A builder of automated cells for small metal and plastics works needs a six-axis industrial robot arm. Its customers load presses and machine tools by hand, lifting up to 20 kg all shift, and spray moulds with water-based release agent. The arm is to take over both jobs, in heated halls without explosive vapours.

The builder supplies the control cabinet and has its own fitters. They must be able to exchange a damaged wrist on site without draining lubricant. Cells are tight: beyond the shoulder, the side facing the machine must be free of cables. After a holiday shutdown the arm must restart without being taught its position again. Compressed air must reach a port at the elbow through a 6 mm tube. Each arm is delivered with an automatic spray gun, which clamps on a 16 mm rod; the builder adds its hoses.

| Target | Value |
|---|---|
| Volume | 1,200 a year |
| Payload | 20 kg, centred up to 100 mm in front of the tool face |
| Reach, base axis to tool face | 1,895 mm |
| Mass | at most 260 kg |
| Repeatability | ±0.1 mm |
| Turn about the base | ±135°, top speed 90°/s |
| Shoulder and elbow | top speed 120°/s |
| Forearm roll | ±160°, 200°/s |
| Wrist bend | ±100°, 200°/s |
| Tool roll | ±300°, 300°/s |
| Supply | 220 V, 5.6 kW |
| Protection | IP40; wrist IP54 |
| Position memory without power | 30 days |
| Floor plate (existing) | four M16 on a 370 mm circle |
| Tool face | ISO 9409-1-50-4-M6 |

# The design

I number the axes J1 (base) to J6 (tool). The worst static case is the arm stretched level, with 196 N hanging 100 mm in front of the tool face.

**Carrying 20 kg at full stretch**

1. **The shoulder stands 170 mm ahead of the base axis.** Reach is 170 + 730 + 831.5 + 164 = 1,895.5 mm; 831.5 is the diagonal of the 825.5 forearm and the 100 elbow offset. The load then hangs 1,826 mm from J2, which makes 358 N m. With the shoulder over the base axis it would make 391 N m, and the links would be longer and heavier too.

2. **The J2 drive holds the arm alone.** With the links I estimate 935 N m, to be confirmed by weighing. The reducer bears 1,078 N m continuously. A spring balancer would relieve it, but adds pivots and takes room beside the arm.

3. **Iron below, aluminium above.** Base and turret are cast iron, since their mass doesn't load J2. The castings beyond are A356-T6: each kilogram at the elbow takes 7.2 N m from J2.

4. **The upper arm is one-sided.** A two-sided arm would need a second bearing, and would enclose the J2 motor. The price is a twist of about 26 N m, as the load hangs some 132 mm beside the arm's middle. The waist is a box about 126 deep with 12 mm walls. With its rounded corners, J2's peak gives 2,695,000 / 103,000 = 26 MPa there, against a fatigue strength of about 60.

**Getting cables past six axes**

5. **J1 and J4 are hollow.** Their motors stand beside the axis and drive through spur pairs of 24:96 and 27:66, so a sleeve can carry the cables through the middle. Motors on the axis would save the gears but push the cables outside. Both pairs sit before the reducer, which divides their backlash by 36.75 and 27.

6. **J2 and J3 have coaxial motors.** Here the harness goes round, in two conduits that turn in swivel glands on the axes. Both lie on the far side, so the machine side stays clear beyond the J2 motor, whose own leads are on it. They stand out to 314 mm from the middle plane, and the cell must leave that room.

7. **Cable twist sets the clamps.** In J1, 155° over about 0.9 m is 172° a metre. In J4, 180° over 0.55 m is 327° a metre, close to the cable's 360°.

**A narrow wrist**

8. **The J5 motor lies across the fork and drives by belt.** On the J5 axis it would reach about 218 mm from the middle; the belt cover ends at 132. The 85-tooth belt runs 1:1 at 150 mm centres, and slots in the motor plate tension it.

9. **The J6 motor sits in the tilting body, directly behind its reducer.** Shafts and bevel gears through the forearm would add meshes. Only two leads now cross J5, through a hollow stub, and they take up its swing in a coil of 1¾ turns.

10. **Strain wave reducers drive J5 and J6.** They are short and have very little backlash. The tool flange is 80 mm across, but its front 7 mm are stepped down to the standard's 63, as tools that centre on that rim wouldn't fit otherwise. Both reducers therefore have their output screws on a 48 mm circle: on 52, the head seats in the flange would leave 0.75 mm of wall instead of 2.7.

**What each drive gives**

Torque is motor torque × ratio × efficiency, capped by the reducer; for J5, 1.27 × 80 × 0.81 × 0.95 = 78 N m.

| Axis | Motor | Ratio | Lasting / peak, N m | Static need, N m | Top speed at motor rpm |
|---|---|---|---|---|---|
| J1 | 1.8 kW | 147 | 980 / 2,450 | none | 110°/s at 2,695 |
| J2 | 1.8 kW | 111 | 1,078 / 2,695 | 935 estimated | 146°/s at 2,701 |
| J3 | 1 kW | 121 | 411 / 1,029 | 215 plus links | 134°/s at 2,702 |
| J4 | 400 W | 66 | 68 / 203 | 52 plus hand | 273°/s at 3,003 |
| J5 | 400 W | 80 | 78 / 178 | 52 plus hand | 240°/s at 3,200 |
| J6 | 400 W | 50 | 51 / 127 | none on axis | 375°/s at 3,125 |

The large motors give their lasting torque only to about 1,500 rpm (1,800 W / 11.5 N m). Above 61°/s on J1 and 81°/s on J2, full torque is for short moves.

**Overruns, and a wrist that comes off**

11. **J1, J2 and J3 have buffers beyond their software limits.** J1's sits on a 24 mm post of 42CrMo4. Peak torque puts 2,450 / 0.145 = 16.9 kN on it and about 715 MPa at its root, 5% under the 750 MPa at which this steel yields if quenched and tempered. That leaves out the notch: the root is drawn as a sharp step, and needs a fillet and a new sum before release. A full-speed crash bends this renewable post. Before release, a crash test at 110°/s, with the arm stretched and carrying 20 kg, must show that the bent post, on which people rely, still stops it; if not, the post must be thicker, and the load on the reducer worked out again. The strength of the J2 and J3 stops, at peak torque and in a crash, is still to be worked out too.

12. **The wrist joint lies beyond the greased J4 case.** Four M8 screws sit in open pockets of the forearm's flare. At 20 N m they clamp with about 12.5 kN each, and hold 4 × 12,500 × 0.15 × 0.047 = 352 N m by friction, against J4's peak of 203. The wrist has its own cable loom with a plug in the elbow.

**Making 1,200 a year**

- **Castings:** seven, in sand over cores, with 1.5° or more of draft on most walls and 5 mm between as-cast faces that pass each other. Only mating faces, bores, holes, pockets and slots are machined.
- **Upper arm:** at 903 mm it is longer than our mill's travel. Its reducer recesses are therefore clearances, and bushes in jig-reamed holes centre the reducers.
- **Clocking:** a diamond pin at each reducer's output fixes the angle and leaves the radius free.
- **Gears:** 16MnCr5, hobbed and case-hardened, with ground bores. The flanks stay unground, which costs some noise and backlash.
- **Round pieces:** turned from C45 or 6061, the stop post from 42CrMo4; tracks under lip seals are hardened and ground.
- **Plates:** laser cut.
- **Moulded covers:** five, in ABS. Steel limiters take the screws' force, as ABS creeps.
- **Bought:** motors with brakes and absolute encoders, reducers, bearings, seals, belt, buffers, connectors and gun.

**Assembly and service**

1. Build the J1 reducer, wheel and sleeve into the turret; screw it to the base from below.
2. Fit the J1 and J2 motors, the J2 reducer and the buffers.
3. Screw on the upper arm through its open hub, over a steel ring.
4. Build the elbow with the J3 and J4 drives and hang it on the arm.
5. Fit the forearm tube, then the J4 sleeve down its bore.
6. Build, wire and run in the wrist on the bench; thread its loom through and screw it on.
7. Pull the harness, connect the earths, grease J1 to J4 and close the covers.
8. Set the zeros with a gauge pin at J1 and J2 and a blade at J3 to J6.

To exchange a wrist, open the elbow's dome, unplug the loom, undo its clamp and the four wrist screws, and draw the wrist off while the loom's contact modules pass singly through the J4 sleeve. The new wrist's J5 and J6 are then zeroed with the blade.

**Check against the brief**

| Target | Verdict |
|---|---|
| Payload | To be tested: J2 and J3 depend on weighed links. Lifting all shift isn't shown: each motor's mean torque and heat must be worked out for the builder's cycle, with J3 to J6 enclosed |
| Reach | Met, 1,895 mm |
| Mass | Met, about 231 kg |
| Repeatability | To be tested |
| Ranges | Met: J1 ±155°, J4 ±180°, J5 ±115°, J6 ±360° |
| Speeds | The ratios allow them. To be tested on J2: 935 N m at 120°/s takes 2.3 kW from a 1.8 kW motor, an overload for short moves only; if the heat sum fails, J2 needs a larger motor |
| Supply | 220 V met; power to be tested: nameplates add to 5.8 kW, so the arm's data sheet must tell the builder to set the cabinet to hold the drives' joint draw to 5.6 kW |
| IP40, wrist IP54 | To be tested; the wrist has gaskets, O-rings and sealed bearings |
| Position memory | To be tested; 30 days at 0.2 mA take 0.14 A h from two lithium cells |
| Wrist exchange | Met, no grease case is opened |
| Clear side | Met beyond the shoulder; the J2 motor's own leads lie on that side |
| Air at the elbow | Met, 6 mm tube |
| Floor plate, tool face, gun rod | Met: 18 mm holes on 370; tool face with the standard's screws, pilot, dowel and 63 mm rim; 16 mm rod |
| Volume | Processes suit it; not costed |

design.py (build123d, millimetres) builds the pieces and their assembly, and ends with product, the parts list, where each made piece names the folder of its shop programs. Part 1 of 4:

FILE: design.py
"""Six-axis industrial arm: 20 kg payload, 1895 mm reach, about 230 kg."""
import math
from dataclasses import dataclass, replace
from functools import cache

from build123d import *


# ---------------------------------------------------------------- axes and pose
SHOULDER_X, SHOULDER_Z = -170, 494.6
UPPER_ARM, ELBOW_OFFSET, FOREARM, HAND = 730, 100, 825.5, 164
POSE = {"J1": 0, "J2": -18, "J3": 48, "J4": 0, "J5": -15, "J6": 0}
LIMITS = {"J1": (-155, 155), "J2": (-140, 65), "J3": (-75, 110), "J4": (-180, 180), "J5": (-115, 115), "J6": (-360, 360)}
SPEEDS = {"J1": 110, "J2": 146, "J3": 134, "J4": 273, "J5": 240, "J6": 375}

# ---------------------------------------------------------------- shop standards
DRAFT = 1.5  # degrees, on castings
CAST_GAP = 5  # between as-cast faces that pass each other
LEAD = 0.5  # lead-in chamfer of seats and spigots
PLAY = 0.04  # off the diameter of a pilot or spigot
GRIP = 0.02  # interference of a bearing's journal
FLOAT = 0.5  # end room of a bearing's loose outer ring
SEAL_GRIP = 0.2  # oversize of a rubber-cased seal
CORD, GLAND = 2, 1.6  # of the O-rings, free and squeezed
FOAM, GASKET = 1.5, 1  # of the gaskets, free and squeezed
PITCH = {3: 0.5, 4: 0.7, 5: 0.8, 6: 1, 8: 1.25, 10: 1.5, 12: 1.75, 32: 1.5}
FINE_PITCH = 1  # of grease plugs and air unions
CLEARANCE = {3: 3.4, 4: 4.5, 5: 5.5, 6: 6.6, 8: 9, 10: 11, 12: 13.5}
HEADS = {3: (5.5, 2.5), 4: (7, 3), 5: (8.5, 4), 6: (10, 5), 8: (13, 6), 10: (16, 8), 12: (18, 10)}  # ISO 4762: head, key
KEYS = {14: (5, 2.3), 19: (6, 2.8), 22: (6, 2.8), 40: (8, 2.3), 65: (10, 2.3)}  # shaft: key's width, depth in the hub
DRILL_POINT, JIG_POINT = 140, 118
ZERO_PIN, ZERO_SLOT = 8, (6, 3)  # at an axis's zero a gauge pin passes two holes, or a blade two slots
# A pilot centres each reducer's output, and a diamond pin clocks it: its head bears on two lands across the radius, and is free along it.
PIN_LAND, PIN_PLAY, PIN_PRESS = 0.2, 0.03, 0.01  # a land, as a share of the diameter; the head under size; the m6 shank over size
CENTRE = ((0, 0),)


@dataclass(frozen=True)
class Servo:
    """A servo motor with brake and encoder: flange face at z = 0, shaft along +z."""
    frame: float
    length: float
    flange: float
    pilot: float
    pilot_high: float
    circle: float
    screw: int
    shaft: int
    shaft_end: float
    end_screw: int
    watts: int
    torque: float
    top_rpm: int
    grams: int


@dataclass(frozen=True)
class Reducer:
    """A reducer with its own output bearing: the case's seat at z = 0, the output face at z = length."""
    ratio: float
    outer: float
    flange: float
    pilot: float
    pilot_high: float
    nose: float
    nose_end: float
    output: float
    length: float
    back: float
    bore: float
    case_screws: tuple  # count, circle, size
    output_screws: tuple
    dowel: int
    grams: int
    torques: tuple  # N m that it bears: lasting, and in speeding up
    drain: tuple = ()  # radius, angle and bore of the grease way through a hollow unit's carrier


@dataclass(frozen=True)
class Plug:
    """A keyed motor plug: diameter, height to its elbow, length of the outlet (0: straight)."""
    d: float
    high: float
    outlet: float
    rating: str


@dataclass(frozen=True)
class Clip:
    """A strip clamp on a leg: its bore, the height of its middle, the strip, the screws' places along the cables, and the bore of a rubber lining."""
    bore: float
    high: float
    strip: float = 1.5
    wide: float = 12
    along: tuple = (0,)
    lined: float = 0

    @property
    def spots(self):
        return [(x, self.bore / 2 + self.strip + 7.5) for x in self.along]


# ---------------------------------------------------------------- bought units
M130 = Servo(130, 172, 12, 110, 5, 145, 8, 22, 55, 8, 1800, 11.5, 3000, 10200)
M80 = Servo(80, 150, 10, 70, 3, 90, 5, 19, 35, 6, 1000, 4.0, 3000, 4100)
M60 = Servo(60, 120, 8, 50, 3, 70, 5, 14, 30, 5, 400, 1.27, 5000, 1700)
BRAKE_AT, ENCODER_AT = 0.56, 0.78  # shares of a motor's length
# The reducers follow the usual size classes; their output holes are ordered to suit
RV1 = Reducer(36.75, 248, 55, 205, 8, 199, 75, 176, 86, -5, 57, (14, 233, 10), (9, 142, 12), 8, 21000, (980, 2450), (55, -100, 7))
RV2 = Reducer(111, 244, 24, 184, 14, 182, 37, 150, 45, -26, 42, (12, 220, 12), (12, 110, 12), 8, 17400, (1078, 2695))
RV3 = Reducer(121, 190, 22, 150, 20, 158, 31, 125, 39, -35, 42, (16, 175, 8), (8, 84, 12), 8, 9300, (412, 1029))
RV4 = Reducer(27, 146, 24, 110, 8, 110, 50, 90, 62, -6, 31, (8, 134, 6), (8, 52, 6), 5, 4600, (98, 245), (38, 150, 4))
WAVE = Reducer(50, 107, 14, 80, 3, 86, 43, 64, 46, 7, 20, (8, 96, 5), (8, 48, 5), 5, 1500, (72, 127))  # a recess is its pilot
J5_WAVE = replace(WAVE, ratio=80, torques=(82, 178))
WAVE_HUB = (-2, 24.5)  # ends of the wave generator's hub; on J5 the shaft's collar takes the place of its rear part
M130_PLUGS = Plug(26, 70, 44, "6 poles, 630 V 30 A"), Plug(20, 50, 40, "8 poles, 60 V")  # power, encoder
M80_PLUGS = Plug(19, 32, 0, "6 poles, 630 V 14 A"), Plug(16, 28, 0, "8 poles, 30 V")  # M15 and M12 threads
M60_PLUGS = [replace(plug, high=24, outlet=28) for plug in M80_PLUGS]
BEARINGS = {"6813": (65, 85, 10), "6808": (40, 52, 7), "6910": (50, 72, 12), "6902": (15, 28, 7), "699": (9, 20, 6)}
J1_SLEEVE_BORE, J4_SLEEVE_BORE = 47.625, 22.225  # stock tubes
SLEEVE_PILOT, SLEEVE_GLAND = 18, (1, 4)  # depths in the carrier: of a sleeve's slip fit, and of both sides of its O-ring
SLEEVE_RIM, SLEEVE_CIRCLE = (82, 3), 70  # the J1 sleeve is screwed to its carrier
J1_SEAL, J4_SEAL, J5_SEAL = (55, 72, 8), (28, 40, 6), (20, 35, 6)
SEAL_TRACK, SEAL_CONE, SEAL_LEADS = 20, 20, {55: 4, 28: 2.5, 20: 2}  # ISO 6194-1: what a lead-in takes off a shaft
END_WASHERS = {4: (12, 1), 5: (18, 2), 8: (28, 3)}  # ISO 7093 and DIN 440
BASE_CLIP, ELBOW_CLIP, FORK_CLIP = Clip(46, 44, 3, 32, (-9, 9)), Clip(15, 14, lined=12), Clip(12, 12.5, lined=10)
ENTRY_FRAME, ENTRY_SCREWS, GROMMET = (76, 4, 14), 62, 12  # side, plate and collar of the clamp over J1; a grommet's length
TURRET_SLOTS = {("J1", 0): (-11.5, -11.5), ("J1", 1): (0, -15), ("J2", 0): (-11.5, 11.5), ("J2", 1): (-15, 0)}  # in the harness
TRUNK_CIRCLE, EARTH_SLOT, PAIR = 16, (10.4, 4.3), 3.3
WRIST_SLOTS = {("J5", 0): (PAIR, PAIR), ("J5", 1): (PAIR, -PAIR), ("J6", 0): (-PAIR, -PAIR), ("J6", 1): (-PAIR, PAIR)}
HEAVY_D, POWER_D, SIGNAL_D, EARTH_D, AIR_D = 9, 6, 5, 3, 6  # of the cables and the air tube
CLAMPED_PAIR = (POWER_D + SIGNAL_D) / 4  # a lined clamp presses the wrist's leads against each other
FITTING_BORE, FITTING_HIGH, UNION_HIGH = 26, 24, 14
GEAR_EFFICIENCY, WAVE_EFFICIENCY, STAGE_EFFICIENCY, OVERLOAD = 0.85, 0.81, 0.95, 3

# ---------------------------------------------------------------- base
FOOT_R, FOOT_HIGH, NECK_R, BASE_TOP, BASE_ROOF = 205, 24, 127, 181, 152
BOX_X, BOX_HALF, BOX_TOP = 186, 92, 178
ANCHOR_CIRCLE, ANCHOR_HOLE = 370, 18
PANEL_Z, WINDOW, PANEL = 78, (140, 104), (172, 138)
PANEL_THICK, SHEET = 4.76, 3.04
LIMITER = (5.3, 10, GASKET)  # washers that stick in the panel gasket and take the screws' force
PANEL_SPOTS = [(a, b) for a in (-77, 0, 77) for b in (-60, 60)]
SOCKETS = {"power": (20, 32), "signal": (20, -32)}  # room for housings 57 wide over their levers
SOCKET_CUT, SOCKET_SCREWS = (65, 35), (83, 32)  # size 10B bulkhead housing
BATTERY_AT, BATTERY_SCREWS, BATTERY_LEAD = (-49, 4), [(0, 42), (0, -42)], (0, -33)
BOARD_AT, BOARD, BOARD_HOLES, STANDOFF = (-48, 14), (38, 64, 1.6), (29, 55), 12
BOARD_IN, BOARD_OUT, BOARD_PITCH = (0, -24), (-11, 0), 2.5  # its two plugs
BASE_AIR, EARTH_AT = (150, 87, 100), (40, 0)
EARTH_EYE, EARTH_BARREL = (4.3, 9, 1), (8.5, 4.6, 9)  # bore, size and thickness of lug and washer; place, size and height of the crimp
LOOP_R, LOOP_START = 76, 60  # radius and angle of the clamp where the harness's slack turn begins
BASE_LOOP = [(LOOP_R, 82, 0, 76), (-80, 82, 18, 80), (-80, -86, 48, 84), (90, -88, 66, 44), (90, 0, 66, 44), (0, 0, 66, 46)]  # corner, drop, bend radius
J1_DRAIN_Y, J1_DRAIN_Z = 126, 164
# The J1 post bears the drive's peak torque; a crash at full speed bends it before the reducer is hurt, and it is then renewed.
STOP_R, POST_SEAT, POST_HIGH, POST_D, BUFFER_D = 153, 176, 82, 24, 46
POST_COLLAR, POST_SPIGOT, BUFFER_BORE = (34, 4), (28, 46), 23

# ---------------------------------------------------------------- turret
TURRET_Z, SKIRT_R, DRUM_R, DRUM_TOP, GEAR_ROOF, BOSS_TOP = 263, 128, 112, 344, 334, 362
J1_MODULE, J1_TEETH = 2, (24, 96)
J1_OFFSET = J1_MODULE * sum(J1_TEETH) / 2
PAD_TOP, PAD_THICK, PEDESTAL_R, PEDESTAL_Z = 378, 19, 50, 278
J1_WHEEL, J1_FACE = (296, 336), (314, 330)  # heights of the hub and of the teeth
SHOULDER_R, RIM_Y, J2_MOTOR_Y, LEG_Y, RIB_Y, J2_CASE_Y, J2_SHROUD_Y = 130, -12, -4, 40, 66, 54, 78
LEG = [(-277, 425), (-176, 258), (-95, 258), (-62, 345), (-62, 480), (-170, 520)]
LEG_RECESS = [(-270, 431), (-178, 280, 6), (-138, 280, 6), (-120, 362, 12), (-100, 420), (-170, 500)]
BACK_RIB = [(-165, 400), (-80, 325), (80, 325), (80, 410, 30), (-28, 594, 8), (-120, 594)]
RIB_WINDOW = (0, 430)  # the harness passes here
STOP_BLOCK, BLOCK_SPOTS, BLOCK_DOWEL = (31.75, 50.8, 46), [(0, -15), (0, 15)], 12  # a length of flat bar
J2_STOP_R, J2_STOP_ANGLES = 153, (68, -152)  # the arm's lug meets its buffers at these angles
J2_BUFFER, J2_BUFFER_PLATE, J2_BUFFER_Y = (34, 24, 40), 4, 80  # radial, along J2, thick
ABUTMENT, ABUTMENT_Y = (32, 46), 90  # cast behind each J2 buffer
J1_ZERO, J2_ZERO_R, EAR_Y = (114, -73), 146, 54
SHOULDER_EAR = [(-22, 122), (22, 122), (0, 170, 9)]  # from the J2 axis
# The robot is lifted with J2 at 0 and J3 at -75; its weight then lies between the crowns of the back rib and of the shoulder.
LIFTING_EYES, EYE_SEAT = [(-55, 53, 592), (SHOULDER_X, 10, SHOULDER_Z + SHOULDER_R - 3)], 36  # for two DIN 580 M12 eyebolts

# ---------------------------------------------------------------- upper arm
ARM_Y, ARM_PARTING, ARM_WALL, HUB_Y, HUB_FLOOR = 95, 132, 12, 93, 117
ARM_ROWS = [(0, 92, 167), (130, 82, 170), (330, 66, 169), (480, 63, 168), (600, 65, 167), (730, 72, 167)]  # z, half width, far face
HUBS = [(0, 96, 173, 136), (UPPER_ARM, 77, 173, 110)]  # z, radius, far face, mouth
HUB_RIM, HUB_SEAT, HUB_RING = 14, 115, (24, 6.35)  # under the hub covers; seat and section of the clamp rings
# The arm is too long to be bored: each reducer is centred by a bush in a jig-reamed hole, and its recess is a clearance
HUB_CENTRE, HUB_ROOM, BUSH_HEAD, BUSH_SHANK = (20, 7), 1, (45, 6), 5
BUSH_BORE, HUB_DRAIN_Y = 12, 107  # the grease leaves each hub through the bush and a cross hole
# Under each hub cover a saddle squeezes a rubber block, which holds the harness in two rows, clear of the screw heads.
SADDLE_AT, SADDLE, SADDLE_SHEET = 35, (36, 36, 14), 1.52  # from the axis; wide, deep, long inside
SADDLE_FEET, SADDLE_SCREWS, SADDLE_CORNER, CLINCH_HOLE = 68, 54, 5, 5.4
ROW_DEPTHS, ROW_PITCH, BLOCK_SQUEEZE = (25, 31), 6.5, 1  # under the cover
ARM_LUG, ARM_LUG_Y, ARM_EAR_Y = (46, 36), RIB_Y + CAST_GAP, 107
J3_STOP_R, J3_BUFFER, J3_BUFFER_Y = 125, (52, 24, 23), 87
J3_KEY, J3_BUFFER_SPOTS = (44, 20, 8), [(-8, 0), (8, 0)]  # the buffer's steel foot, let into the arm

# ---------------------------------------------------------------- elbow
BARREL_R, DOME_Y, SHROUD_Y, ELBOW_HALF, ELBOW_WALL = 106, -85, 91, 81, 10
DOME_TIP, DOME_TIP_R, DOME_HIGH = (-68, 125), 42, 70
ELBOW_SIDE = [(-95, 0), (-209, 92, 55), (-209, 179, 38), (-85, 229, 90), (73, 229), (73, 30), (0, 0)]
ELBOW_ROOM = [(-89, 9), (-192, 92, 35), (-192, 175, 24), (-83, 219, 80), (-36, 219, 14), (76, 58, 14), (0, 12)]
ELBOW_RECESS = [(-178, 124, 14), (-114, 156, 6), (-114, 56, 6)]
NOSE_X, NOSE_R = -218, 77
NOSE_ROWS = [(NOSE_X, 100, NOSE_R), (-185, 97, 78), (-150, 87, 79), (-90, 52, 79)]  # x, height, radius
BACK_SLANT, BACK_AT, BACK_MID = 35, 110, 116  # the slanted back: degrees, distance from J3, middle along it
BACK_MOUTH, BACK_COVER = (116, 134), (150, 164, 42)
TOP_PADS = [(-150, 220), (-73, 246)]  # x, height; for valves or a wire feeder
J3_MOTOR_Y, J3_CASE_Y, J4_MOTOR_X = 6, 60, -140
J4_MODULE, J4_TEETH = 1.25, (27, 66)
J4_OFFSET = J4_MODULE * sum(J4_TEETH) / 2
J4_WALL, J4_WHEEL, J4_FACE = 18, (18, 43), (22, 34)  # from the motor's seat: wall, hub, teeth
J3_STOP_ANGLES, ELBOW_LUG, ELBOW_LUG_Y = (-77, 112), (26, 50), J3_BUFFER_Y - CAST_GAP  # a lug meets the buffer at each angle
WRIST_LINK, WRIST_LINK_Z, ELBOW_CLIP_X = (22, 20, 24), 90, -48  # the wrist loom's connector: side, socket, plug
# The conduit's gland lies far enough from J3 for one bend of 3.5 diameters; the J3 leads then cross under the J4 motor.
ELBOW_INLET, ELBOW_AIR, ELBOW_CROSSING = (-70, 185), (-110, 140), (-72, 110)

# ---------------------------------------------------------------- forearm, measured from J3
COLLAR_LONG, COLLAR_WEB, COLLAR_RELIEF = 56, 8, 0.5  # the skirt stays off the elbow, so that the screws clamp the reducer alone
TUBE_START, TUBE_FLOOR, TUBE_END, TUBE_BORE = 276, 294, 600, 65
WRIST_R, WRIST_SPIGOT = 55, (74, 4)
TUBE_SIDE = [(NOSE_R, TUBE_START), (NOSE_R, 293, 6), (51, 333, 70), (38.5, 555, 30), (WRIST_R, 580, 6), (WRIST_R, TUBE_END)]
TUBE_SEAT, TUBE_HOLE, TUBE_RING = 65, 39, (62, 28, 10)  # the faced floor, and the steel ring on it that carries the J4 sleeve
TUBE_WEB = TUBE_FLOOR + NOSE_X - RV4.length
# The wrist comes off as a unit: its four screws (20 N m) lie in open pockets of the tube's flare.
WRIST_CIRCLE, WRIST_FLANGE, POCKET_FLOOR, POCKET = 94, 18, 40, (32, 20, 3.5)  # the pockets: long, wide, corner
WRIST_PLAY, TUBE_GROMMET = 0.12, 68
TIE_AT, TUBE_PORT, TUBE_PORT_LEAN = 543, (63, 314), 45  # radius and place of the J4 grease outlet

# ---------------------------------------------------------------- wrist, measured from J5
BELT_PITCH, BELT_WIDE, PULLEY_TEETH, BELT_SPAN = 5, 8, (25, 25), 150  # HTD 425-5M
PULLEY_WIDE, PULLEY_RIM = 10, (45, 1.9)
GROOVE_DEEP, GROOVE_R, GROOVE_FLANK, GROOVE_TIP_R = 2.16, 1.56, 7, 0.48  # HTD 5M groove to JB/T 7512.2
CHEEK_R, HEEL_R, FORK_HALF, GAP_HALF, CROTCH_X = 68, 60, 90, 57, 97
STUB_PLAY = 0.2  # lets the bearing centre the stub before its screws are tightened
STUB_Y, STUB_PILOT, STUB_FLANGE, STUB_BORE = 68, 74, (96, 5), 42
GUIDE_D, GUIDE_GROMMET, GUIDE_RIM, GUIDE_Y, GUIDE_OFFSET = 40, 36, 2, 72, -8  # holds the J6 leads inside the stub
GUIDE_PIN, GUIDE_LUG, GUIDE_RELIEF = (3, 30.5, 67.5), (10, 33), 66  # it is pinned to a cast lug, and lies under the bearing's outer ring
COIL_R, COIL_Y = 42, 95  # their slack, wound like a clock spring in the cable cheek
J5_CASE_Y, CAP_THICK = -92, 6
MOTOR_PLATE, MOTOR_PLATE_SCREWS, TENSION = (72, 96, 6.35), (38, 79), 3
COVER_WALL, COVER_FOOT, NOTCH_R = 3, 4, 4.4
COVER_LIMITER, LIMITER_HEAD, LIMITER_GRIP = 6, (8, 0.8), 0.1  # a steel bush in each foot takes the screw's force to the casting
GASKET_BAND = 3.5
GATE_RELIEF = (12, 0.7)  # wide, deep: in the elbow's cover seats, under what is left of each cover's gate
BELT_COVER_HIGH, CABLE_COVER_HIGH = 41, 12
TILT_FRONT, TILT_LIP, TILT_BACK, TILT_HALF, TILT_BOSS, TILT_R = -92, 18, 48, 47, 55, 63
MOTOR_CAP = (92, 94, 24)
J6_SPIGOT = 86
FLANGE_D, FLANGE_THICK = 80, 22.5
TOOL_CIRCLE, TOOL_PILOT, TOOL_DOWEL = 50, 31.5, 6  # ISO 9409-1-50-4-M6
TOOL_RIM = (63, 7)  # diameter and height of the step that tools may centre on
HOLDER_D, HOLDER_THICK, ROD_D, ROD_END = 63, 6, 16, 42
GUN_RISE, GUN_SCREW_AT = 9, 30
GUN_AXIS = [(0, -GUN_RISE)]
GUN_STAY, GUN_PIPE = [(3, 76), (37, 76), (37, 1)], [(-22, 114), (-38, 114), (-38, 56), (-22, 56)]  # (y, z) of their corners


# ---------------------------------------------------------------- planes and patterns
def facing(way, x=0, y=0, z=0, turn=0):
    """A work plane through (x, y, z) that looks along an axis, turned about its normal."""
    normal = Vector(*[float(way[0] + "1") * (way[1] == axis) for axis in "XYZ"])
    across = Vector(0, 1, 0) if way[1] == "X" else Vector(1, 0, 0)
    return Plane((x, y, z), across.rotate(Axis((0, 0, 0), normal), turn), normal)


def on(plane, x=0, y=0, z=0):
    return plane.from_local_coords((x, y, z))


def polar(radius, degrees, about=(0, 0)):
    return about[0] + radius * math.cos(math.radians(degrees)), about[1] + radius * math.sin(math.radians(degrees))


def ring(count, circle, start=0):
    return [polar(circle / 2, start + 360 * k / count) for k in range(count)]


def corners(wide, high, about=(0, 0)):
    return [(about[0] + a * wide / 2, about[1] + b * high / 2) for a in (-1, 1) for b in (-1, 1)]


def case_spots(unit):
    count, circle, _ = unit.case_screws
    return ring(count, circle, 180 / count)


def output_spots(unit):
    return ring(*unit.output_screws[:2])


def dowel_angle(unit):
    return 3.5 * 360 / unit.output_screws[0]


def dowel_spot(unit):
    return polar(unit.output_screws[1] / 2, dowel_angle(unit))


def drain_spot(unit):
    return polar(*unit.drain[:2])


def along_x(long, wide):
    """The middles of a slot's two round ends."""
    return ring(2, long - wide)


SIDE = Plane.XZ  # a link seen from the side; its z runs along -y
PANEL_FACE = facing("+X", BOX_X, 0, PANEL_Z)
PANEL_OUT = GASKET + PANEL_THICK
BOARD_FACE = Plane(on(PANEL_FACE, *BOARD_AT, PANEL_OUT - STANDOFF), (0, -1, 0), (-1, 0, 0))
J1_CASE = facing("-Z", z=TURRET_Z)
J1_MOTOR = facing("-Z", 0, -J1_OFFSET, PAD_TOP)
J2_AXIS = facing("+Y", SHOULDER_X, 0, SHOULDER_Z, turn=90)
J2_CASE, J2_MOTOR = J2_AXIS.offset(J2_CASE_Y), J2_AXIS.offset(J2_MOTOR_Y)
J2_CARRIER = facing("+Y", y=J2_CASE_Y, turn=180 / RV2.output_screws[0])
J3_CARRIER = facing("+Y", 0, J3_CASE_Y, UPPER_ARM, turn=180 / RV3.output_screws[0])
J3_AXIS = facing("+Y", turn=-math.degrees(math.atan2(DOME_TIP[1], DOME_TIP[0])))
J3_CASE, J3_MOTOR = facing("+Y", y=J3_CASE_Y), J3_AXIS.offset(J3_MOTOR_Y)
DOME_FACE = SIDE.offset(-DOME_Y)
BACK_FACE = Plane(Rot(0, -BACK_SLANT, 0) * facing("+X", BACK_AT, 0, BACK_MID).location)
J4_CASE = facing("-X", NOSE_X, 0, ELBOW_OFFSET)
J4_AXIS = facing("-X", J4_MOTOR_X, 0, ELBOW_OFFSET)
J4_MOTOR = facing("-X", J4_MOTOR_X, 0, ELBOW_OFFSET + J4_OFFSET)
TUBE_AXIS = facing("-X")
J4_CARRIER = TUBE_AXIS.offset(-NOSE_X)
NECK_FACE = facing("-X", FOREARM - TUBE_END)
POCKET_FACES = {angle: Plane(Rot(angle, 0, 0) * Pos(WRIST_FLANGE - TUBE_END, 0, POCKET_FLOOR)) for angle in range(45, 360, 90)}
J5_AXIS = facing("+Y")
J5_CASE = J5_AXIS.offset(J5_CASE_Y)
J5_MOTOR = facing("-Y", BELT_SPAN, -FORK_HALF)
BELT_SIDE, CABLE_SIDE = SIDE.offset(FORK_HALF), J5_AXIS.offset(FORK_HALF)
J6_MOTOR = facing("-X", TILT_FRONT)
J6_CASE = J6_MOTOR.offset(CAP_THICK)
CAP_FACE = facing("+X", TILT_BACK)
J6_OUTPUT = facing("-X", TILT_FRONT - CAP_THICK, turn=22.5)
TOOL_FACE = facing("-X", -HAND)
BASE_CLIP_FACE = facing("-Z", *polar(LOOP_R, LOOP_START), BASE_ROOF + 2, turn=90 - LOOP_START)
TURRET_CLIP_FACE = facing("+Z", z=BOSS_TOP, turn=90)
WRIST_LINK_FACE, ELBOW_CLIP_FACE = (facing("-Y", x, J3_MOTOR_Y, WRIST_LINK_Z, turn=180) for x in (0, ELBOW_CLIP_X))
FORK_CLIP_FACE = facing("+Y", 76, STUB_Y + 1.5, COIL_R)
EARTH_STUDS = [("base", facing("-X", *on(PANEL_FACE, *EARTH_AT, GASKET))), ("base", facing("-Z", 84, -32, BASE_ROOF + 1)),
               ("arm", facing("+Y", 0, HUB_SEAT, -32)), ("arm", facing("+Y", 0, HUB_SEAT, UPPER_ARM + 24)), ("elbow", facing("-Y", -70, J3_MOTOR_Y, 48))]
BASE_AIR_FACE = facing("+Y", *BASE_AIR)
TUBE_PORT_FACE = Plane(J4_CARRIER.location * Rot(0, 0, RV4.drain[1]) * Pos(TUBE_PORT[0], 0, TUBE_PORT[1] + NOSE_X) * Rot(0, TUBE_PORT_LEAN, 0))
HUB_FACES = [facing("+Y", 0, far, z) for z, _, far, _ in HUBS]
HUB_SPOTS = [ring(6, mouth + HUB_RIM) for *_, mouth in HUBS]
SADDLE_FACES = [facing("+Y", *face.origin, turn=turn) for face, turn in zip(HUB_FACES, (180, 0))]  # their y runs into the beam
SADDLE_SPOTS = [(side * SADDLE_SCREWS / 2, SADDLE_AT) for side in (-1, 1)]
J2_STOPS = [Plane(Pos(SHOULDER_X, 0, SHOULDER_Z) * Rot(0, angle, 0)  # the buffers' seats; their x runs outward
                  * Plane((side * (ARM_LUG[0] / 2 + J2_BUFFER[2]), J2_BUFFER_Y, J2_STOP_R), (0, 0, 1), (-side, 0, 0)).location)
            for angle, side in zip(J2_STOP_ANGLES, (1, -1))]
ABUTMENTS = [Plane((seat.origin.X, 0, seat.origin.Z), seat.z_dir, (0, 1, 0)) for seat in J2_STOPS]  # the same, seen along J2
J3_PAD = facing("-Y", 0, J3_BUFFER_Y, UPPER_ARM - J3_STOP_R)
ELBOW_LUGS = [Plane(Rot(0, -angle, 0) * facing("-Y", side * ((J3_BUFFER[0] + ELBOW_LUG[0]) / 2 - 1.5), 0, 8 - J3_STOP_R).location)
              for angle, side in zip(J3_STOP_ANGLES, (-1, 1))]
DOME_SPOTS = [polar(96, 202), polar(96, 270), polar(96, 350), (10, 110), (-99, 80)]
BACK_SPOTS = [(a, b) for a in (-68, 68) for b in (-48, 0, 48)]
CHEEK_SPOTS = [(6 - CHEEK_R, 0), (-12, 61), (-12, -61), (BELT_SPAN, HEEL_R - 6), (BELT_SPAN, 6 - HEEL_R), (BELT_SPAN + HEEL_R - 6, 0)]
CAP_SPOTS = corners(76, 78)
FOOT_PINS = ring(2, ANCHOR_CIRCLE + 10, 90)
STUB_SPOTS = ring(4, 86, 45)
TOOL_SPOTS, TOOL_PIN = ring(4, TOOL_CIRCLE, 45), polar(TOOL_CIRCLE / 2, 270)

FRAMES = {"base": Location(), "turret": Rot(0, 0, POSE["J1"])}
FRAMES["arm"] = FRAMES["turret"] * Pos(SHOULDER_X, 0, SHOULDER_Z) * Rot(0, POSE["J2"], 0)
FRAMES["elbow"] = FRAMES["arm"] * Pos(0, 0, UPPER_ARM) * Rot(0, POSE["J3"], 0)
FRAMES["forearm"] = FRAMES["elbow"] * Pos(0, 0, ELBOW_OFFSET) * Rot(POSE["J4"], 0, 0)
FRAMES["fork"] = FRAMES["forearm"] * Pos(-FOREARM, 0, 0)
FRAMES["tilt"] = FRAMES["fork"] * Rot(0, POSE["J5"], 0)
FRAMES["flange"] = FRAMES["tilt"] * Rot(POSE["J6"], 0, 0)


def at(frame, plane=Plane.XY, spot=(0, 0), z=0, turn=0, over=False):
    """Where a piece stands that sits on a plane of a link, turned over if need be."""
    return FRAMES[frame] * plane.location * Pos(*spot, z) * Rot(180 * over, 0, turn)


# ---------------------------------------------------------------- holes and screwed joints
@dataclass
class Cut:
    """Round holes square to a plane, from the height of their mouth to that of their floor.

    kind: "bore" (an H7 seat), "ream" (an H7 pin hole), "pocket", "spot" (a seat for a head), "drill", "tap",
    "slot" (milled from the first spot to the second).
    """
    name: str
    kind: str
    plane: Plane
    d: float
    mouth: float
    floor: float
    spots: tuple = CENTRE
    fine: bool = False
    point: float = DRILL_POINT

    @property
    def pitch(self):
        return FINE_PITCH if self.fine else PITCH[self.d]

    @property
    def depth(self):
        return abs(self.mouth - self.floor)

    @property
    def way(self):
        return self.plane.z_dir * math.copysign(1, self.mouth - self.floor)

    @property
    def points(self):
        return [on(self.plane, *spot, self.mouth) for spot in self.spots]

    @property
    def drilled(self):
        """Diameter of the drill, its full depth, and the depth of its point."""
        d, deep = self.d, self.depth
        if self.kind == "tap":
            d, deep = round(self.d - self.pitch + 0.01, 1), deep + 2 * self.pitch
        if self.kind == "ream":
            d, deep = self.d - (0.2 if self.d < 13 else 0.5), deep + (0 if self.point == JIG_POINT else 0.5)
        return d, deep, deep + d / 2 / math.tan(math.radians(self.point / 2))

    @property
    def profile(self):
        r, (d, deep, point) = self.d / 2, self.drilled
        mouth = [(r + LEAD, 0), (r, -LEAD)] if self.kind in ("bore", "ream") else [(r, 0)]
        if self.kind in ("tap", "ream"):
            return [(0, 0), *mouth, (r, -self.depth), *[(d / 2, -z) for z in sorted({self.depth, deep})], (0, -point)]
        return [(0, 0), *mouth, (r, -self.depth), (0, -point if self.kind == "drill" else -self.depth)]


@dataclass
class Screws:
    """Socket screws square to a plane: the heads bear at one height, the tapped holes begin at another."""
    frame: str
    plane: Plane
    spots: tuple
    size: int
    length: int
    head: float
    seam: float

    @property
    def sign(self):
        return math.copysign(1, self.head - self.seam)

    def tapped(self, through=None):
        floor = (self.head - self.sign * self.length if through is None else through) - self.sign * 2 * PITCH[self.size]
        return Cut(f"M{self.size} threads", "tap", self.plane, self.size, self.seam, floor, self.spots)

    def clear(self, from_seam=False):
        ends = (self.seam, self.head + self.sign) if from_seam else (self.head, self.seam - self.sign)
        return Cut(f"M{self.size} clearance", "drill", self.plane, CLEARANCE[self.size], *ends, self.spots)

    def sunk(self, deep):
        return Cut(f"M{self.size} head seats", "spot", self.plane, HEADS[self.size][0] + 1, self.head + self.sign * deep, self.head, self.spots)

    def places(self):
        return [at(self.frame, self.plane, spot, self.head, over=self.sign < 0) for spot in self.spots]


def case_screws(frame, plane, unit, length, head=None, seam=0):
    return Screws(frame, plane, case_spots(unit), unit.case_screws[2], length, unit.flange if head is None else head, seam)


def output_screws(frame, plane, unit, length, grip):
    return Screws(frame, plane, output_spots(unit), unit.output_screws[2], length, unit.length + grip, unit.length)


def motor_screws(frame, plane, motor, length):
    return Screws(frame, plane, ring(4, motor.circle, 45), motor.screw, length, -motor.flange, 0)


def end_screw(frame, plane, size, length, hub_end, shaft_end):
    """The screw that holds a hub on a shaft, over a washer."""
    return Screws(frame, plane, CENTRE, size, length, hub_end + math.copysign(END_WASHERS[size][1], hub_end - shaft_end), shaft_end)


def cover_screws(frame, plane, spots, gap=0):
    """They have a nylon locking patch, as thread locker crazes ABS, and are set to 1.5 N m on their limiters."""
    return Screws(frame, plane, spots, 4, 12, gap + COVER_FOOT + LIMITER_HEAD[1], 0)


def earth_screw(stud, length):
    """It holds a tinned lug on a bare, greased seat, and is secured by a toothed spring washer (EN 60204-1)."""
    return Screws(*EARTH_STUDS[stud], CENTRE, 4, length, 2 * EARTH_EYE[2], 0)


J1_PINION_END = PAD_TOP - J1_FACE[0] + 1
J4_PINION_END = J4_FACE[1] + 1
MOTOR_PULLEY_END = M60.shaft_end + 0.5
INPUT_END = -28  # of the J5 input shaft, from the reducer's seat
TIP_BEARING = 33  # it runs in the flexspline's bore, and keeps the belt's pull off the wave generator
INPUT_TIP = TIP_BEARING + BEARINGS["699"][2] - 0.5
INPUT_WEB = 10  # under the screw of an input gear
SCREWS = {  # class 12.9; those without a spring washer or a locking patch are set with medium thread locker
    "J1 case screw": case_screws("turret", J1_CASE, RV1, 70),
    "J1 output screw": output_screws("base", J1_CASE, RV1, 40, TURRET_Z - RV1.length - BASE_ROOF - 1),
    "J1 sleeve screw": Screws("base", J1_CASE, ring(4, SLEEVE_CIRCLE, 45), 4, 10, RV1.length + SLEEVE_RIM[1], RV1.length),
    "Base clip screw": Screws("base", BASE_CLIP_FACE, BASE_CLIP.spots, 6, 12, BASE_CLIP.strip, 0),
    "Turret clip screw": Screws("turret", TURRET_CLIP_FACE, corners(ENTRY_SCREWS, ENTRY_SCREWS), 5, 12, ENTRY_FRAME[1], 0),
    "J1 motor screw": motor_screws("turret", J1_MOTOR, M130, 25),
    "J1 pinion screw": end_screw("turret", J1_MOTOR, 8, 30, J1_PINION_END, M130.shaft_end),
    "Stop block screw": Screws("turret", J1_CASE, [(-STOP_R, y) for _, y in BLOCK_SPOTS], 10, 50, STOP_BLOCK[2] - 11, 0),
    "Panel screw": Screws("base", PANEL_FACE, PANEL_SPOTS, 5, 12, PANEL_OUT, 0),
    "Socket screw": Screws("base", PANEL_FACE, [p for spot in SOCKETS.values() for p in corners(*SOCKET_SCREWS, spot)], 4, 8, PANEL_OUT + 4, PANEL_OUT),
    "Battery screw": Screws("base", PANEL_FACE, [(BATTERY_AT[0] + a, BATTERY_AT[1] + b) for a, b in BATTERY_SCREWS], 4, 8, PANEL_OUT + 4, PANEL_OUT),
    "Earth screw": earth_screw(0, 8),
    "Base earth screw": earth_screw(1, 10),
    "Arm earth screw": earth_screw(2, 10),
    "Upper earth screw": earth_screw(3, 10),
    "Elbow earth screw": earth_screw(4, 10),
    "Board screw": Screws("base", BOARD_FACE, corners(*BOARD_HOLES), 3, 6, BOARD[2], 0),
    "J2 case screw": case_screws("turret", J2_CASE, RV2, 45),
    "J2 output screw": output_screws("arm", J2_CARRIER, RV2, 45, HUB_SEAT + HUB_RING[1] - J2_CASE_Y - RV2.length),
    "J2 motor screw": motor_screws("turret", J2_MOTOR, M130, 25),
    "J2 gear screw": Screws("turret", J2_MOTOR, CENTRE, 8, 25, M130.shaft_end + INPUT_WEB, M130.shaft_end),
    "Lower cover screw": Screws("arm", HUB_FACES[0], HUB_SPOTS[0], 5, 12, SHEET, 0),
    "Upper cover screw": Screws("arm", HUB_FACES[1], HUB_SPOTS[1], 5, 12, SHEET, 0),
    "Lower saddle screw": Screws("arm", SADDLE_FACES[0], SADDLE_SPOTS, 4, 8, SHEET, 0),
    "Upper saddle screw": Screws("arm", SADDLE_FACES[1], SADDLE_SPOTS, 4, 8, SHEET, 0),
    "J3 buffer screw": Screws("arm", J3_PAD, J3_BUFFER_SPOTS, 6, 30, J3_BUFFER[2] - 12, -J3_KEY[2]),
    "J3 case screw": case_screws("elbow", J3_CASE, RV3, 40),
    "J3 output screw": output_screws("arm", J3_CARRIER, RV3, 45, HUB_SEAT + HUB_RING[1] - J3_CASE_Y - RV3.length),
    "J3 motor screw": motor_screws("elbow", J3_MOTOR, M80, 18),
    "J3 gear screw": Screws("elbow", J3_MOTOR, CENTRE, M80.end_screw, 20, M80.shaft_end + INPUT_WEB, M80.shaft_end),
    "Dome screw": cover_screws("elbow", DOME_FACE, DOME_SPOTS),
    "Back cover screw": cover_screws("elbow", BACK_FACE, BACK_SPOTS),
    "Wrist socket screw": Screws("elbow", WRIST_LINK_FACE, [(-7, 18), (7, 18)], 4, 10, 3, 0),
    "Elbow clip screw": Screws("elbow", ELBOW_CLIP_FACE, ELBOW_CLIP.spots, 5, 12, ELBOW_CLIP.strip, 0),
    "J4 case screw": case_screws("elbow", J4_CASE, RV4, 45, RV4.flange + COLLAR_WEB),
    "J4 output screw": output_screws("forearm", J4_CARRIER, RV4, 35, TUBE_WEB + TUBE_RING[2]),
    "J4 motor screw": motor_screws("elbow", J4_MOTOR, M60, 16),
    "J4 pinion screw": end_screw("elbow", J4_MOTOR, 5, 16, J4_PINION_END, M60.shaft_end),
    "Fork screw": Screws("fork", NECK_FACE, ring(4, WRIST_CIRCLE, 45), 8, 35, -WRIST_FLANGE, 0),
    "J5 case screw": case_screws("fork", J5_CASE, WAVE, 30, -CAP_THICK, WAVE.flange),
    "J5 output screw": output_screws("tilt", J5_CASE, WAVE, 16, 6.5),
    "Stub screw": Screws("fork", J5_AXIS, STUB_SPOTS, 4, 12, STUB_Y + STUB_FLANGE[1], STUB_Y),
    "Fork clip screw": Screws("fork", FORK_CLIP_FACE, FORK_CLIP.spots, 5, 8, FORK_CLIP.strip, 0),
    "J5 motor screw": motor_screws("fork", J5_MOTOR, M60, 14),
    "Motor plate screw": Screws("fork", J5_MOTOR, corners(*MOTOR_PLATE_SCREWS), 5, 16, MOTOR_PLATE[2], 0),
    "Motor pulley screw": Screws("fork", J5_MOTOR, CENTRE, 5, 12, MOTOR_PULLEY_END + PULLEY_RIM[1], M60.shaft_end),
    "Input pulley screw": end_screw("fork", J5_CASE, 5, 12, INPUT_END - 0.5, INPUT_END),
    "J5 generator screw": end_screw("fork", J5_CASE, 4, 8, INPUT_TIP + 0.5, INPUT_TIP),
    "Belt cover screw": cover_screws("fork", BELT_SIDE, CHEEK_SPOTS, GASKET),
    "Cable cover screw": cover_screws("fork", CABLE_SIDE, CHEEK_SPOTS, GASKET),
    "J6 case screw": case_screws("tilt", J6_CASE, WAVE, 30, seam=-CAP_THICK),
    "J6 motor screw": motor_screws("tilt", J6_MOTOR, M60, 16),
    "J6 generator screw": end_screw("tilt", J6_MOTOR, 5, 12, WAVE_HUB[1] + CAP_THICK, M60.shaft_end),
    "J6 output screw": output_screws("flange", J6_OUTPUT, WAVE, 20, 12),
    "Motor cap screw": cover_screws("tilt", CAP_FACE, CAP_SPOTS, GASKET),
    "Holder screw": Screws("flange", TOOL_FACE, TOOL_SPOTS, 6, 16, HOLDER_THICK, 0),
}
J2_BUFFER_SCREWS = [Screws("turret", seat, CENTRE, 6, 16, J2_BUFFER_PLATE, 0) for seat in J2_STOPS]
POST_SCREW = facing("+X", STOP_R + (POST_SPIGOT[0] - PLAY) / 2, 0, POST_SEAT - 16)  # at the set screw's tip

# Grease: the housing and the litres of each gear case, its reducer included. It covers the spur teeth and leaves room to expand
GREASE = {"J1": ("Turret-1", 2.15), "J2": ("Turret-1", 0.68), "J3": ("Elbow housing-1", 0.3), "J4": ("Elbow housing-1", 0.58)}
# Screw plugs: frame, plane, spots, height of the seat, depth of the bore. J1 takes grease from below, at the base's plug, and vents at the turret's;
# J2 to J4 take it on the motor's side and let it out beyond the reducer's output
PORTS = {
    "J1 grease plug": ("turret", Plane.XY, [(84, 8)], DRUM_TOP, 14),
    "J1 drain plug": ("base", facing("+Y", drain_spot(RV1)[0], 0, J1_DRAIN_Z), CENTRE, J1_DRAIN_Y, 12),
    "J2 grease plug": ("turret", SIDE, [(SHOULDER_X, SHOULDER_Z + 77), (SHOULDER_X - 25, SHOULDER_Z - 74)], 1, 25),
    "Hub grease plug": ("arm", facing("+X", 0, HUB_DRAIN_Y), CENTRE, HUBS[0][1] - 2, 12),
    "J3 grease plug": ("elbow", SIDE, [polar(62, 28), polar(62, 208)], -J3_MOTOR_Y, 19),
    "Upper hub grease plug": ("arm", facing("+X", 0, HUB_DRAIN_Y, UPPER_ARM), CENTRE, HUBS[1][1] - 2, 12),
    "J4 grease plug": ("elbow", Plane.XY, [(-184, 0)], 201, 21),
    "J4 drain plug": ("elbow", facing("+Y"), [(-172, -ELBOW_OFFSET)], ELBOW_HALF - 2, 17),
    "Forearm plug": ("forearm", TUBE_PORT_FACE, CENTRE, -1, 10),
}


def port_cuts(name, sunk):
    _, plane, spots, seat, deep = PORTS[name]
    thread = Cut("plug threads", "tap", plane, 8, seat, seat - deep, spots, fine=True)
    return [Cut("plug seats", "spot", plane, 14, seat + sunk, seat, spots), thread] if sunk else [thread]


def outlet_cuts(name, d, floor, point=DRILL_POINT):
    """A plug's thread in the cast skin, and the cross hole behind it."""
    thread, = port_cuts(name, 0)
    return [replace(thread, mouth=thread.mouth + 3), Cut("grease way", "drill", thread.plane, d, thread.mouth + 3, floor, point=point)]


def drain_cuts(plane, unit, deep):
    """Takes over the grease way of a carrier, through an O-ring."""
    spots, bore = [drain_spot(unit)], unit.drain[2]
    return [Cut("O-ring seat", "spot", plane, drain_ring(unit) + 2 * CORD, unit.length, unit.length + GLAND, spots),
            Cut("grease way", "drill", plane, bore, unit.length + GLAND, unit.length + deep, spots)]


def drain_ring(unit):
    return unit.drain[2] + 3


def zero_slot(plane, start, end):
    return Cut("zero slot", "slot", plane, ZERO_SLOT[0], 0, -ZERO_SLOT[1], [(start, 0), (end, 0)])


def gate_relief(plane, x, rim):
    return Cut("gate relief", "slot", plane, GATE_RELIEF[0], 0, -GATE_RELIEF[1], [(x, rim - COVER_WALL), (x, rim + COVER_WALL)])


def dowel_cut(plane, unit):
    return Cut("dowel hole", "ream", plane, unit.dowel, unit.length, unit.length + unit.dowel + 2, [dowel_spot(unit)])


def output_cuts(plane, unit, recess):
    """A link's recess and dowel hole for the output of a reducer."""
    return [Cut("output recess", "bore", plane, unit.output, unit.length - recess, unit.length), dowel_cut(plane, unit)]


def sleeve_ring(unit):
    """Bore of the O-ring that is stretched over a sleeve."""
    return unit.bore - 1


def sleeve_gland(unit):
    return unit.bore + 2 * GLAND


def motor_pilot(plane, motor):
    return Cut("motor pilot", "bore", plane, motor.pilot, 0, motor.pilot_high + GLAND)


BASE_CUTS = [
    *output_cuts(J1_CASE, RV1, BASE_TOP - TURRET_Z + RV1.length),
    SCREWS["J1 output screw"].clear(from_seam=True), SCREWS["J1 output screw"].sunk(2),
    Cut("anchor seats", "spot", Plane.XY, 32, FOOT_HIGH + 16, FOOT_HIGH - 1, ring(4, ANCHOR_CIRCLE, 45)),
    Cut("anchor holes", "drill", Plane.XY, ANCHOR_HOLE, 0, FOOT_HIGH + 6, ring(4, ANCHOR_CIRCLE, 45)),
    Cut("foot dowel holes", "ream", Plane.XY, 10, 0, FOOT_HIGH + 3, FOOT_PINS),
    Cut("stop post seat", "spot", Plane.XY, POST_COLLAR[0] + 1, BOX_TOP + 1, POST_SEAT, [(STOP_R, 0)]),
    Cut("stop post socket", "bore", Plane.XY, POST_SPIGOT[0], POST_SEAT, POST_SEAT - POST_SPIGOT[1] - 2, [(STOP_R, 0)]),
    Cut("set screw thread", "tap", POST_SCREW, 8, BOX_X - POST_SCREW.origin.X, -3),
    SCREWS["Panel screw"].tapped(), SCREWS["Base clip screw"].tapped(),
    Cut("clip seat", "spot", BASE_CLIP_FACE, 40, 8, 0, [(0, BASE_CLIP.spots[0][1] - 2)]),
    Cut("sleeve recess", "pocket", J1_CASE, SLEEVE_RIM[0] + 2, RV1.length, RV1.length + SLEEVE_RIM[1] + 4 + FLOAT),
    Cut("earth seat", "spot", EARTH_STUDS[1][1], 25, 8, 0), SCREWS["Base earth screw"].tapped(),
    Cut("union seat", "spot", BASE_AIR_FACE, 24, 3, 0), Cut("union thread", "tap", BASE_AIR_FACE, 12, 0, -20, fine=True),
    *drain_cuts(J1_CASE, RV1, TURRET_Z - RV1.length - J1_DRAIN_Z + 4), *outlet_cuts("J1 drain plug", 6.8, -drain_spot(RV1)[1]),
    Cut("zero hole", "ream", Plane.XY, ZERO_PIN, BOX_TOP, BOX_TOP - 12, [J1_ZERO]),
]
J1_BEARING_TOP = J1_WHEEL[1] + BEARINGS["6813"][2]
TURRET_CUTS = [
    Cut("J1 case pilot", "bore", J1_CASE, RV1.pilot, 0, -RV1.pilot_high - 2),
    Cut("bearing seat", "bore", Plane.XY, BEARINGS["6813"][1], GEAR_ROOF, J1_BEARING_TOP + FLOAT),
    Cut("seal seat", "bore", Plane.XY, J1_SEAL[1], J1_BEARING_TOP + FLOAT, J1_BEARING_TOP + J1_SEAL[2] + 2),
    SCREWS["J1 case screw"].tapped(), SCREWS["Stop block screw"].tapped(),
    Cut("dowel hole", "ream", J1_CASE, BLOCK_DOWEL, 0, -BLOCK_DOWEL - 1, [(-STOP_R, 0)]),
    Cut("J1 zero hole", "ream", Plane.XY, ZERO_PIN, TURRET_Z, TURRET_Z + 23, [J1_ZERO]),
    Cut("J2 zero hole", "ream", J2_AXIS, ZERO_PIN, EAR_Y, LEG_Y - 2, [(-J2_ZERO_R, 0)]),
    *[Cut("eyebolt seat", "spot", facing("+Z", *eye), EYE_SEAT, 5, 0) for eye in LIFTING_EYES],
    *[Cut("eyebolt thread", "tap", facing("+Z", *eye), 12, 0, -23) for eye in LIFTING_EYES],
    motor_pilot(J1_MOTOR, M130), SCREWS["J1 motor screw"].tapped(), *port_cuts("J1 grease plug", 6),
    Cut("J2 shroud", "pocket", J2_AXIS, RV2.outer + 2, J2_SHROUD_Y, J2_CASE_Y),
    Cut("J2 case pilot", "bore", J2_CASE, RV2.pilot, 0, -RV2.pilot_high - 2), SCREWS["J2 case screw"].tapped(),
    motor_pilot(J2_MOTOR, M130), SCREWS["J2 motor screw"].tapped(), *port_cuts("J2 grease plug", 4),
    *[Cut("buffer seat", "slot", plane, 14, ABUTMENT_Y, RIB_Y - 1, [(7, -ABUTMENT[1] / 2 - 1), (7, ABUTMENT[1] / 2 + 1)]) for plane in ABUTMENTS],
    Cut("fitting seat", "spot", SIDE, 44, -RIB_Y - 1, 1 - RIB_Y, [RIB_WINDOW]),
    Cut("fitting thread", "tap", SIDE, 32, 1 - RIB_Y, 4 - LEG_Y, [RIB_WINDOW]),
]
TURRET_JIG_CUTS = [SCREWS["Turret clip screw"].tapped(), *[joint.tapped() for joint in J2_BUFFER_SCREWS]]

ARM_OUTPUTS = [(J2_CARRIER, RV2), (J3_CARRIER, RV3)]
ARM_SEAT_CUTS = [Cut("reducer seat", "pocket", plane, unit.output + HUB_ROOM, HUB_Y - plane.origin.Y, unit.length) for plane, unit in ARM_OUTPUTS]
ARM_REAMED_CUTS = [
    *[Cut("centre hole", "ream", plane, HUB_CENTRE[0], unit.length, unit.length + HUB_CENTRE[1], point=JIG_POINT) for plane, unit in ARM_OUTPUTS],
    *[dowel_cut(plane, unit) for plane, unit in ARM_OUTPUTS],
    Cut("J2 zero hole", "ream", SIDE, ZERO_PIN, -ARM_LUG_Y, -ARM_LUG_Y - 10, [(0, J2_ZERO_R)]),
]
ARM_CUTS = [
    *[Cut("ring seat", "pocket", facing("+Y", z=z), mouth - 2, HUB_FLOOR + 5, HUB_SEAT) for z, *_, mouth in HUBS],
    Cut("buffer pocket", "slot", J3_PAD, J3_KEY[1], 0, -J3_KEY[2], along_x(*J3_KEY[:2])),
    zero_slot(facing("-Y", -HUBS[1][1], ARM_EAR_Y, UPPER_ARM), -24, -6),
]
ARM_SCREW_CUTS = [SCREWS[f"{axis} output screw"].clear(from_seam=True) for axis in ("J2", "J3")]
ARM_JIG_CUTS = [
    *[SCREWS[name].tapped() for name in ("Lower cover screw", "Upper cover screw", "Arm earth screw", "Upper earth screw")],
    SCREWS["J3 buffer screw"].tapped(through=J3_BUFFER_Y - ARM_Y - ARM_WALL),
    *[cut for name in ("Hub grease plug", "Upper hub grease plug") for cut in outlet_cuts(name, 6.8, BUSH_BORE / 2 - 2, JIG_POINT)],
]
J4_BEARING_BACK = J4_WALL - BEARINGS["6808"][2]
ELBOW_CUTS = [
    Cut("J3 shroud", "pocket", J3_AXIS, RV3.outer + 2, SHROUD_Y, J3_CASE_Y),
    Cut("J3 case pilot", "bore", J3_CASE, RV3.pilot, 0, -RV3.pilot_high - 2), SCREWS["J3 case screw"].tapped(),
    Cut("J3 motor seat", "pocket", J3_MOTOR, 142, -3, 0), motor_pilot(J3_MOTOR, M80), SCREWS["J3 motor screw"].tapped(),
    *port_cuts("J3 grease plug", 0), SCREWS["Dome screw"].tapped(), SCREWS["Back cover screw"].tapped(),
    Cut("J4 case pilot", "bore", J4_CASE, RV4.pilot, 0, -RV4.pilot_high - 2), SCREWS["J4 case screw"].tapped(),
    Cut("bearing seat", "bore", J4_AXIS, BEARINGS["6808"][1], J4_WALL, J4_BEARING_BACK - FLOAT),
    Cut("seal seat", "bore", J4_AXIS, J4_SEAL[1], J4_BEARING_BACK - FLOAT, J4_BEARING_BACK - J4_SEAL[2] - 2),
    Cut("sleeve hole", "pocket", J4_AXIS, J4_SEAL[0] + 3, J4_BEARING_BACK - J4_SEAL[2] - 2, -3),
    Cut("J4 motor seat", "pocket", J4_MOTOR, 44, -3, 0, corners(26, 26)), motor_pilot(J4_MOTOR, M60),
    Cut("pinion way", "pocket", J4_MOTOR, 40, M60.pilot_high + GLAND, J4_WALL + 1), SCREWS["J4 motor screw"].tapped(),
    Cut("fitting seat", "spot", SIDE, 44, -ELBOW_HALF - 1, 1 - ELBOW_HALF, [ELBOW_INLET]),
    Cut("fitting thread", "tap", SIDE, 32, 1 - ELBOW_HALF, ELBOW_WALL + 4 - ELBOW_HALF, [ELBOW_INLET]),
    Cut("union seat", "spot", SIDE, 20, -ELBOW_HALF - 1, 1 - ELBOW_HALF, [ELBOW_AIR]),
    Cut("union thread", "tap", SIDE, 12, 1 - ELBOW_HALF, ELBOW_WALL + 5 - ELBOW_HALF, [ELBOW_AIR], fine=True),
    Cut("socket seat", "spot", WRIST_LINK_FACE, 38, 3, 0, [(0, 13)]), SCREWS["Wrist socket screw"].tapped(),
    Cut("clip seat", "spot", ELBOW_CLIP_FACE, 25, 3, 0, ELBOW_CLIP.spots), SCREWS["Elbow clip screw"].tapped(),
    Cut("earth seat", "spot", EARTH_STUDS[4][1], 25, 3, 0), SCREWS["Elbow earth screw"].tapped(),
    zero_slot(facing("+Y", -BARREL_R, SHROUD_Y), -3, 14),
    gate_relief(DOME_FACE, DOME_TIP[0], DOME_TIP[1] + DOME_TIP_R), gate_relief(BACK_FACE, 0, BACK_COVER[1] / 2),
    *port_cuts("J4 grease plug", 3), *port_cuts("J4 drain plug", 3),
    *[Cut("pad seats", "spot", Plane.XY, 14, top + 1, top - 2, [(x, -34), (x, 34)]) for x, top in TOP_PADS],
    *[Cut("pad threads", "tap", Plane.XY, 8, top - 2, top - 14, [(x, -34), (x, 34)]) for x, top in TOP_PADS],
]
WRIST_PIN = (0, 45)
TUBE_CUTS = [
    *output_cuts(J4_CARRIER, RV4, RV4.length - NOSE_X - TUBE_START), SCREWS["J4 output screw"].clear(from_seam=True),
    Cut("sleeve hole", "pocket", TUBE_AXIS, TUBE_HOLE, RV4.length - NOSE_X, TUBE_FLOOR + 4), *drain_cuts(J4_CARRIER, RV4, 10),
    zero_slot(facing("+X", -TUBE_START, NOSE_R), 4, -6),
    replace(SCREWS["Fork screw"], plane=TUBE_AXIS.offset(TUBE_END)).clear(from_seam=True),
    Cut("dowel hole", "ream", TUBE_AXIS, 5, TUBE_END, TUBE_END - 6, [WRIST_PIN]),
]
TUBE_SEAT_CUT = Cut("ring seat", "pocket", TUBE_AXIS, TUBE_SEAT, TUBE_FLOOR + 5, TUBE_FLOOR)
TUBE_PORT_CUTS = outlet_cuts("Forearm plug", RV4.drain[2] - 0.5, (RV4.drain[0] - TUBE_PORT[0]) / math.sin(math.radians(TUBE_PORT_LEAN)))
NECK_RECESS = WRIST_SPIGOT[1] + 1
FORK_CUTS = [
    Cut("spigot recess", "bore", NECK_FACE, WRIST_SPIGOT[0], 0, NECK_RECESS), SCREWS["Fork screw"].tapped(),
    Cut("grommet seat", "bore", NECK_FACE, TUBE_GROMMET, NECK_RECESS, NECK_RECESS + GROMMET), zero_slot(facing("-X", -CHEEK_R, GAP_HALF), -4, 12),
    Cut("dowel hole", "ream", NECK_FACE, 5, 0, 6, [WRIST_PIN]),
    Cut("J5 case recess", "pocket", J5_AXIS, WAVE.outer + 1, -FORK_HALF, J5_CASE_Y + WAVE.flange),
    Cut("J5 case pilot", "bore", J5_AXIS, WAVE.nose, J5_CASE_Y + WAVE.flange, 1 - GAP_HALF), SCREWS["J5 case screw"].tapped(),
    SCREWS["Motor plate screw"].tapped(through=-13), SCREWS["Belt cover screw"].tapped(),
    Cut("stub seat", "pocket", J5_AXIS, STUB_FLANGE[0] + 2, STUB_Y + 3, STUB_Y),
    Cut("stub pilot", "bore", J5_AXIS, STUB_PILOT, STUB_Y, GAP_HALF - 1), SCREWS["Stub screw"].tapped(through=GAP_HALF), SCREWS["Cable cover screw"].tapped(),
    Cut("clip seat", "spot", FORK_CLIP_FACE, 25, 2, 0, SCREWS["Fork clip screw"].spots), SCREWS["Fork clip screw"].tapped(),
]
J5_BEARING_Y = TILT_BOSS - BEARINGS["6910"][2]
GUIDE_SEAT = J5_BEARING_Y - FLOAT - GUIDE_RIM
GUIDE_WEB_Y, GUIDE_PIN_Y, GUIDE_SPOT = GUIDE_SEAT + GUIDE_RIM - FLOAT, GUIDE_SEAT + GUIDE_RIM - 2 * GUIDE_PIN[0], polar(*GUIDE_PIN[1:])
TILT_CUTS = [
    *output_cuts(J5_CASE, WAVE, 2), SCREWS["J5 output screw"].clear(from_seam=True), SCREWS["J5 output screw"].sunk(5),
    Cut("bearing seat", "bore", J5_AXIS, BEARINGS["6910"][1], TILT_BOSS, GUIDE_SEAT),
    Cut("guide pin hole", "ream", J5_AXIS, GUIDE_PIN[0], GUIDE_SEAT, GUIDE_PIN_Y, [GUIDE_SPOT]),
    zero_slot(facing("+Y", TILT_FRONT, TILT_BOSS), -4, TILT_LIP + 5),  # serves J5 and J6
    Cut("motor flange recess", "bore", J6_MOTOR, J6_SPIGOT, 0, -3), SCREWS["J6 case screw"].tapped(), SCREWS["Motor cap screw"].tapped(),
]
COLLAR_CUTS = [Cut("M6 clearance", "drill", Plane.XY, CLEARANCE[6], RV4.flange + COLLAR_WEB, RV4.flange - 1, case_spots(RV4)),
               zero_slot(facing("+Z", NOSE_R, 0, COLLAR_LONG), 4, -8)]
SLEEVE_CUTS = [Cut("M4 clearance", "drill", Plane.XY, CLEARANCE[4], SLEEVE_RIM[1], -1, SCREWS["J1 sleeve screw"].spots)]
GUIDE_CUTS = [Cut("pin hole", "drill", Plane.XY, GUIDE_PIN[0] + 0.3, GUIDE_WEB_Y, GUIDE_SEAT - 0.5, [GUIDE_SPOT])]
STUB_CUTS = [Cut("M4 clearance", "drill", Plane.XY, CLEARANCE[4], STUB_FLANGE[1], -1, STUB_SPOTS)]
RING_CUTS = [Cut("M6 clearance", "drill", Plane.XY, CLEARANCE[6], TUBE_RING[2], -1, output_spots(RV4))]
CAP_CUTS = [Cut("M5 clearance", "drill", Plane.XY, CLEARANCE[5], -CAP_THICK, 1, case_spots(WAVE))]
MOTOR_FLANGE_CUTS = [*CAP_CUTS, Cut("M5 threads", "tap", Plane.XY, 5, -CAP_THICK, WAVE.pilot_high + 2, ring(4, M60.circle, 45))]
FLANGE_CUTS = [
    Cut("M5 head seats", "spot", Plane.XY, 9.5, 0, -8, ring(*WAVE.output_screws[:2], 22.5)),
    Cut("M5 clearance", "drill", Plane.XY, CLEARANCE[5], -8, -21, ring(*WAVE.output_screws[:2], 22.5)),
    Cut("M6 threads", "tap", Plane.XY, 6, 0, -12, TOOL_SPOTS),
    Cut("tool dowel hole", "ream", Plane.XY, TOOL_DOWEL, 0, -7, [TOOL_PIN]),
    Cut("dowel hole", "ream", Plane.XY, WAVE.dowel, -20, -14, [(-WAVE.output_screws[1] / 2, 0)]),
    zero_slot(facing("-Z", FLANGE_D / 2, 0, -FLANGE_THICK), 4, -1),
]
HOLDER_CUTS = [Cut("M6 clearance", "drill", Plane.XY, CLEARANCE[6], 0, HOLDER_THICK + 1, TOOL_SPOTS),
               Cut("dowel hole", "ream", Plane.XY, TOOL_DOWEL, 0, HOLDER_THICK + 1, [TOOL_PIN])]
BLOCK_CUTS = [Cut("M10 head seats", "spot", Plane.XY, 17, STOP_BLOCK[2], SCREWS["Stop block screw"].head, BLOCK_SPOTS),
              Cut("M10 clearance", "drill", Plane.XY, CLEARANCE[10], SCREWS["Stop block screw"].head, -0.5, BLOCK_SPOTS),
              Cut("dowel hole", "ream", Plane.XY, BLOCK_DOWEL, 0, BLOCK_DOWEL + 1)]
PANEL_CUTS = [
    Cut("M4 threads", "tap", Plane.XY, 4, PANEL_THICK, -2, [*SCREWS["Socket screw"].spots, *SCREWS["Battery screw"].spots, EARTH_AT]),
    Cut("standoff holes", "drill", Plane.XY, 4.2, PANEL_THICK, -1, corners(*BOARD_HOLES, BOARD_AT)),
]
MOTOR_PLATE_CUTS = [Cut("M5 threads", "tap", Plane.XY, 5, MOTOR_PLATE[2], -2, ring(4, M60.circle, 45))]


# ---------------------------------------------------------------- features
def outline(plane, points):
    """A polygon; a third number rounds that corner."""
    with BuildSketch(plane) as sketch:
        Polygon(*[point[:2] for point in points], align=None)
        for x, y, *radius in points:
            if radius:
                fillet(sketch.vertices().sort_by_distance((x, y, 0))[0], radius[0])
    return sketch.sketch


def rounded(plane, wide, high, radius=0, spots=CENTRE):
    with BuildSketch(plane) as sketch:
        with Locations(*spots):
            RectangleRounded(wide, high, radius) if radius else Rectangle(wide, high)
    return sketch.sketch
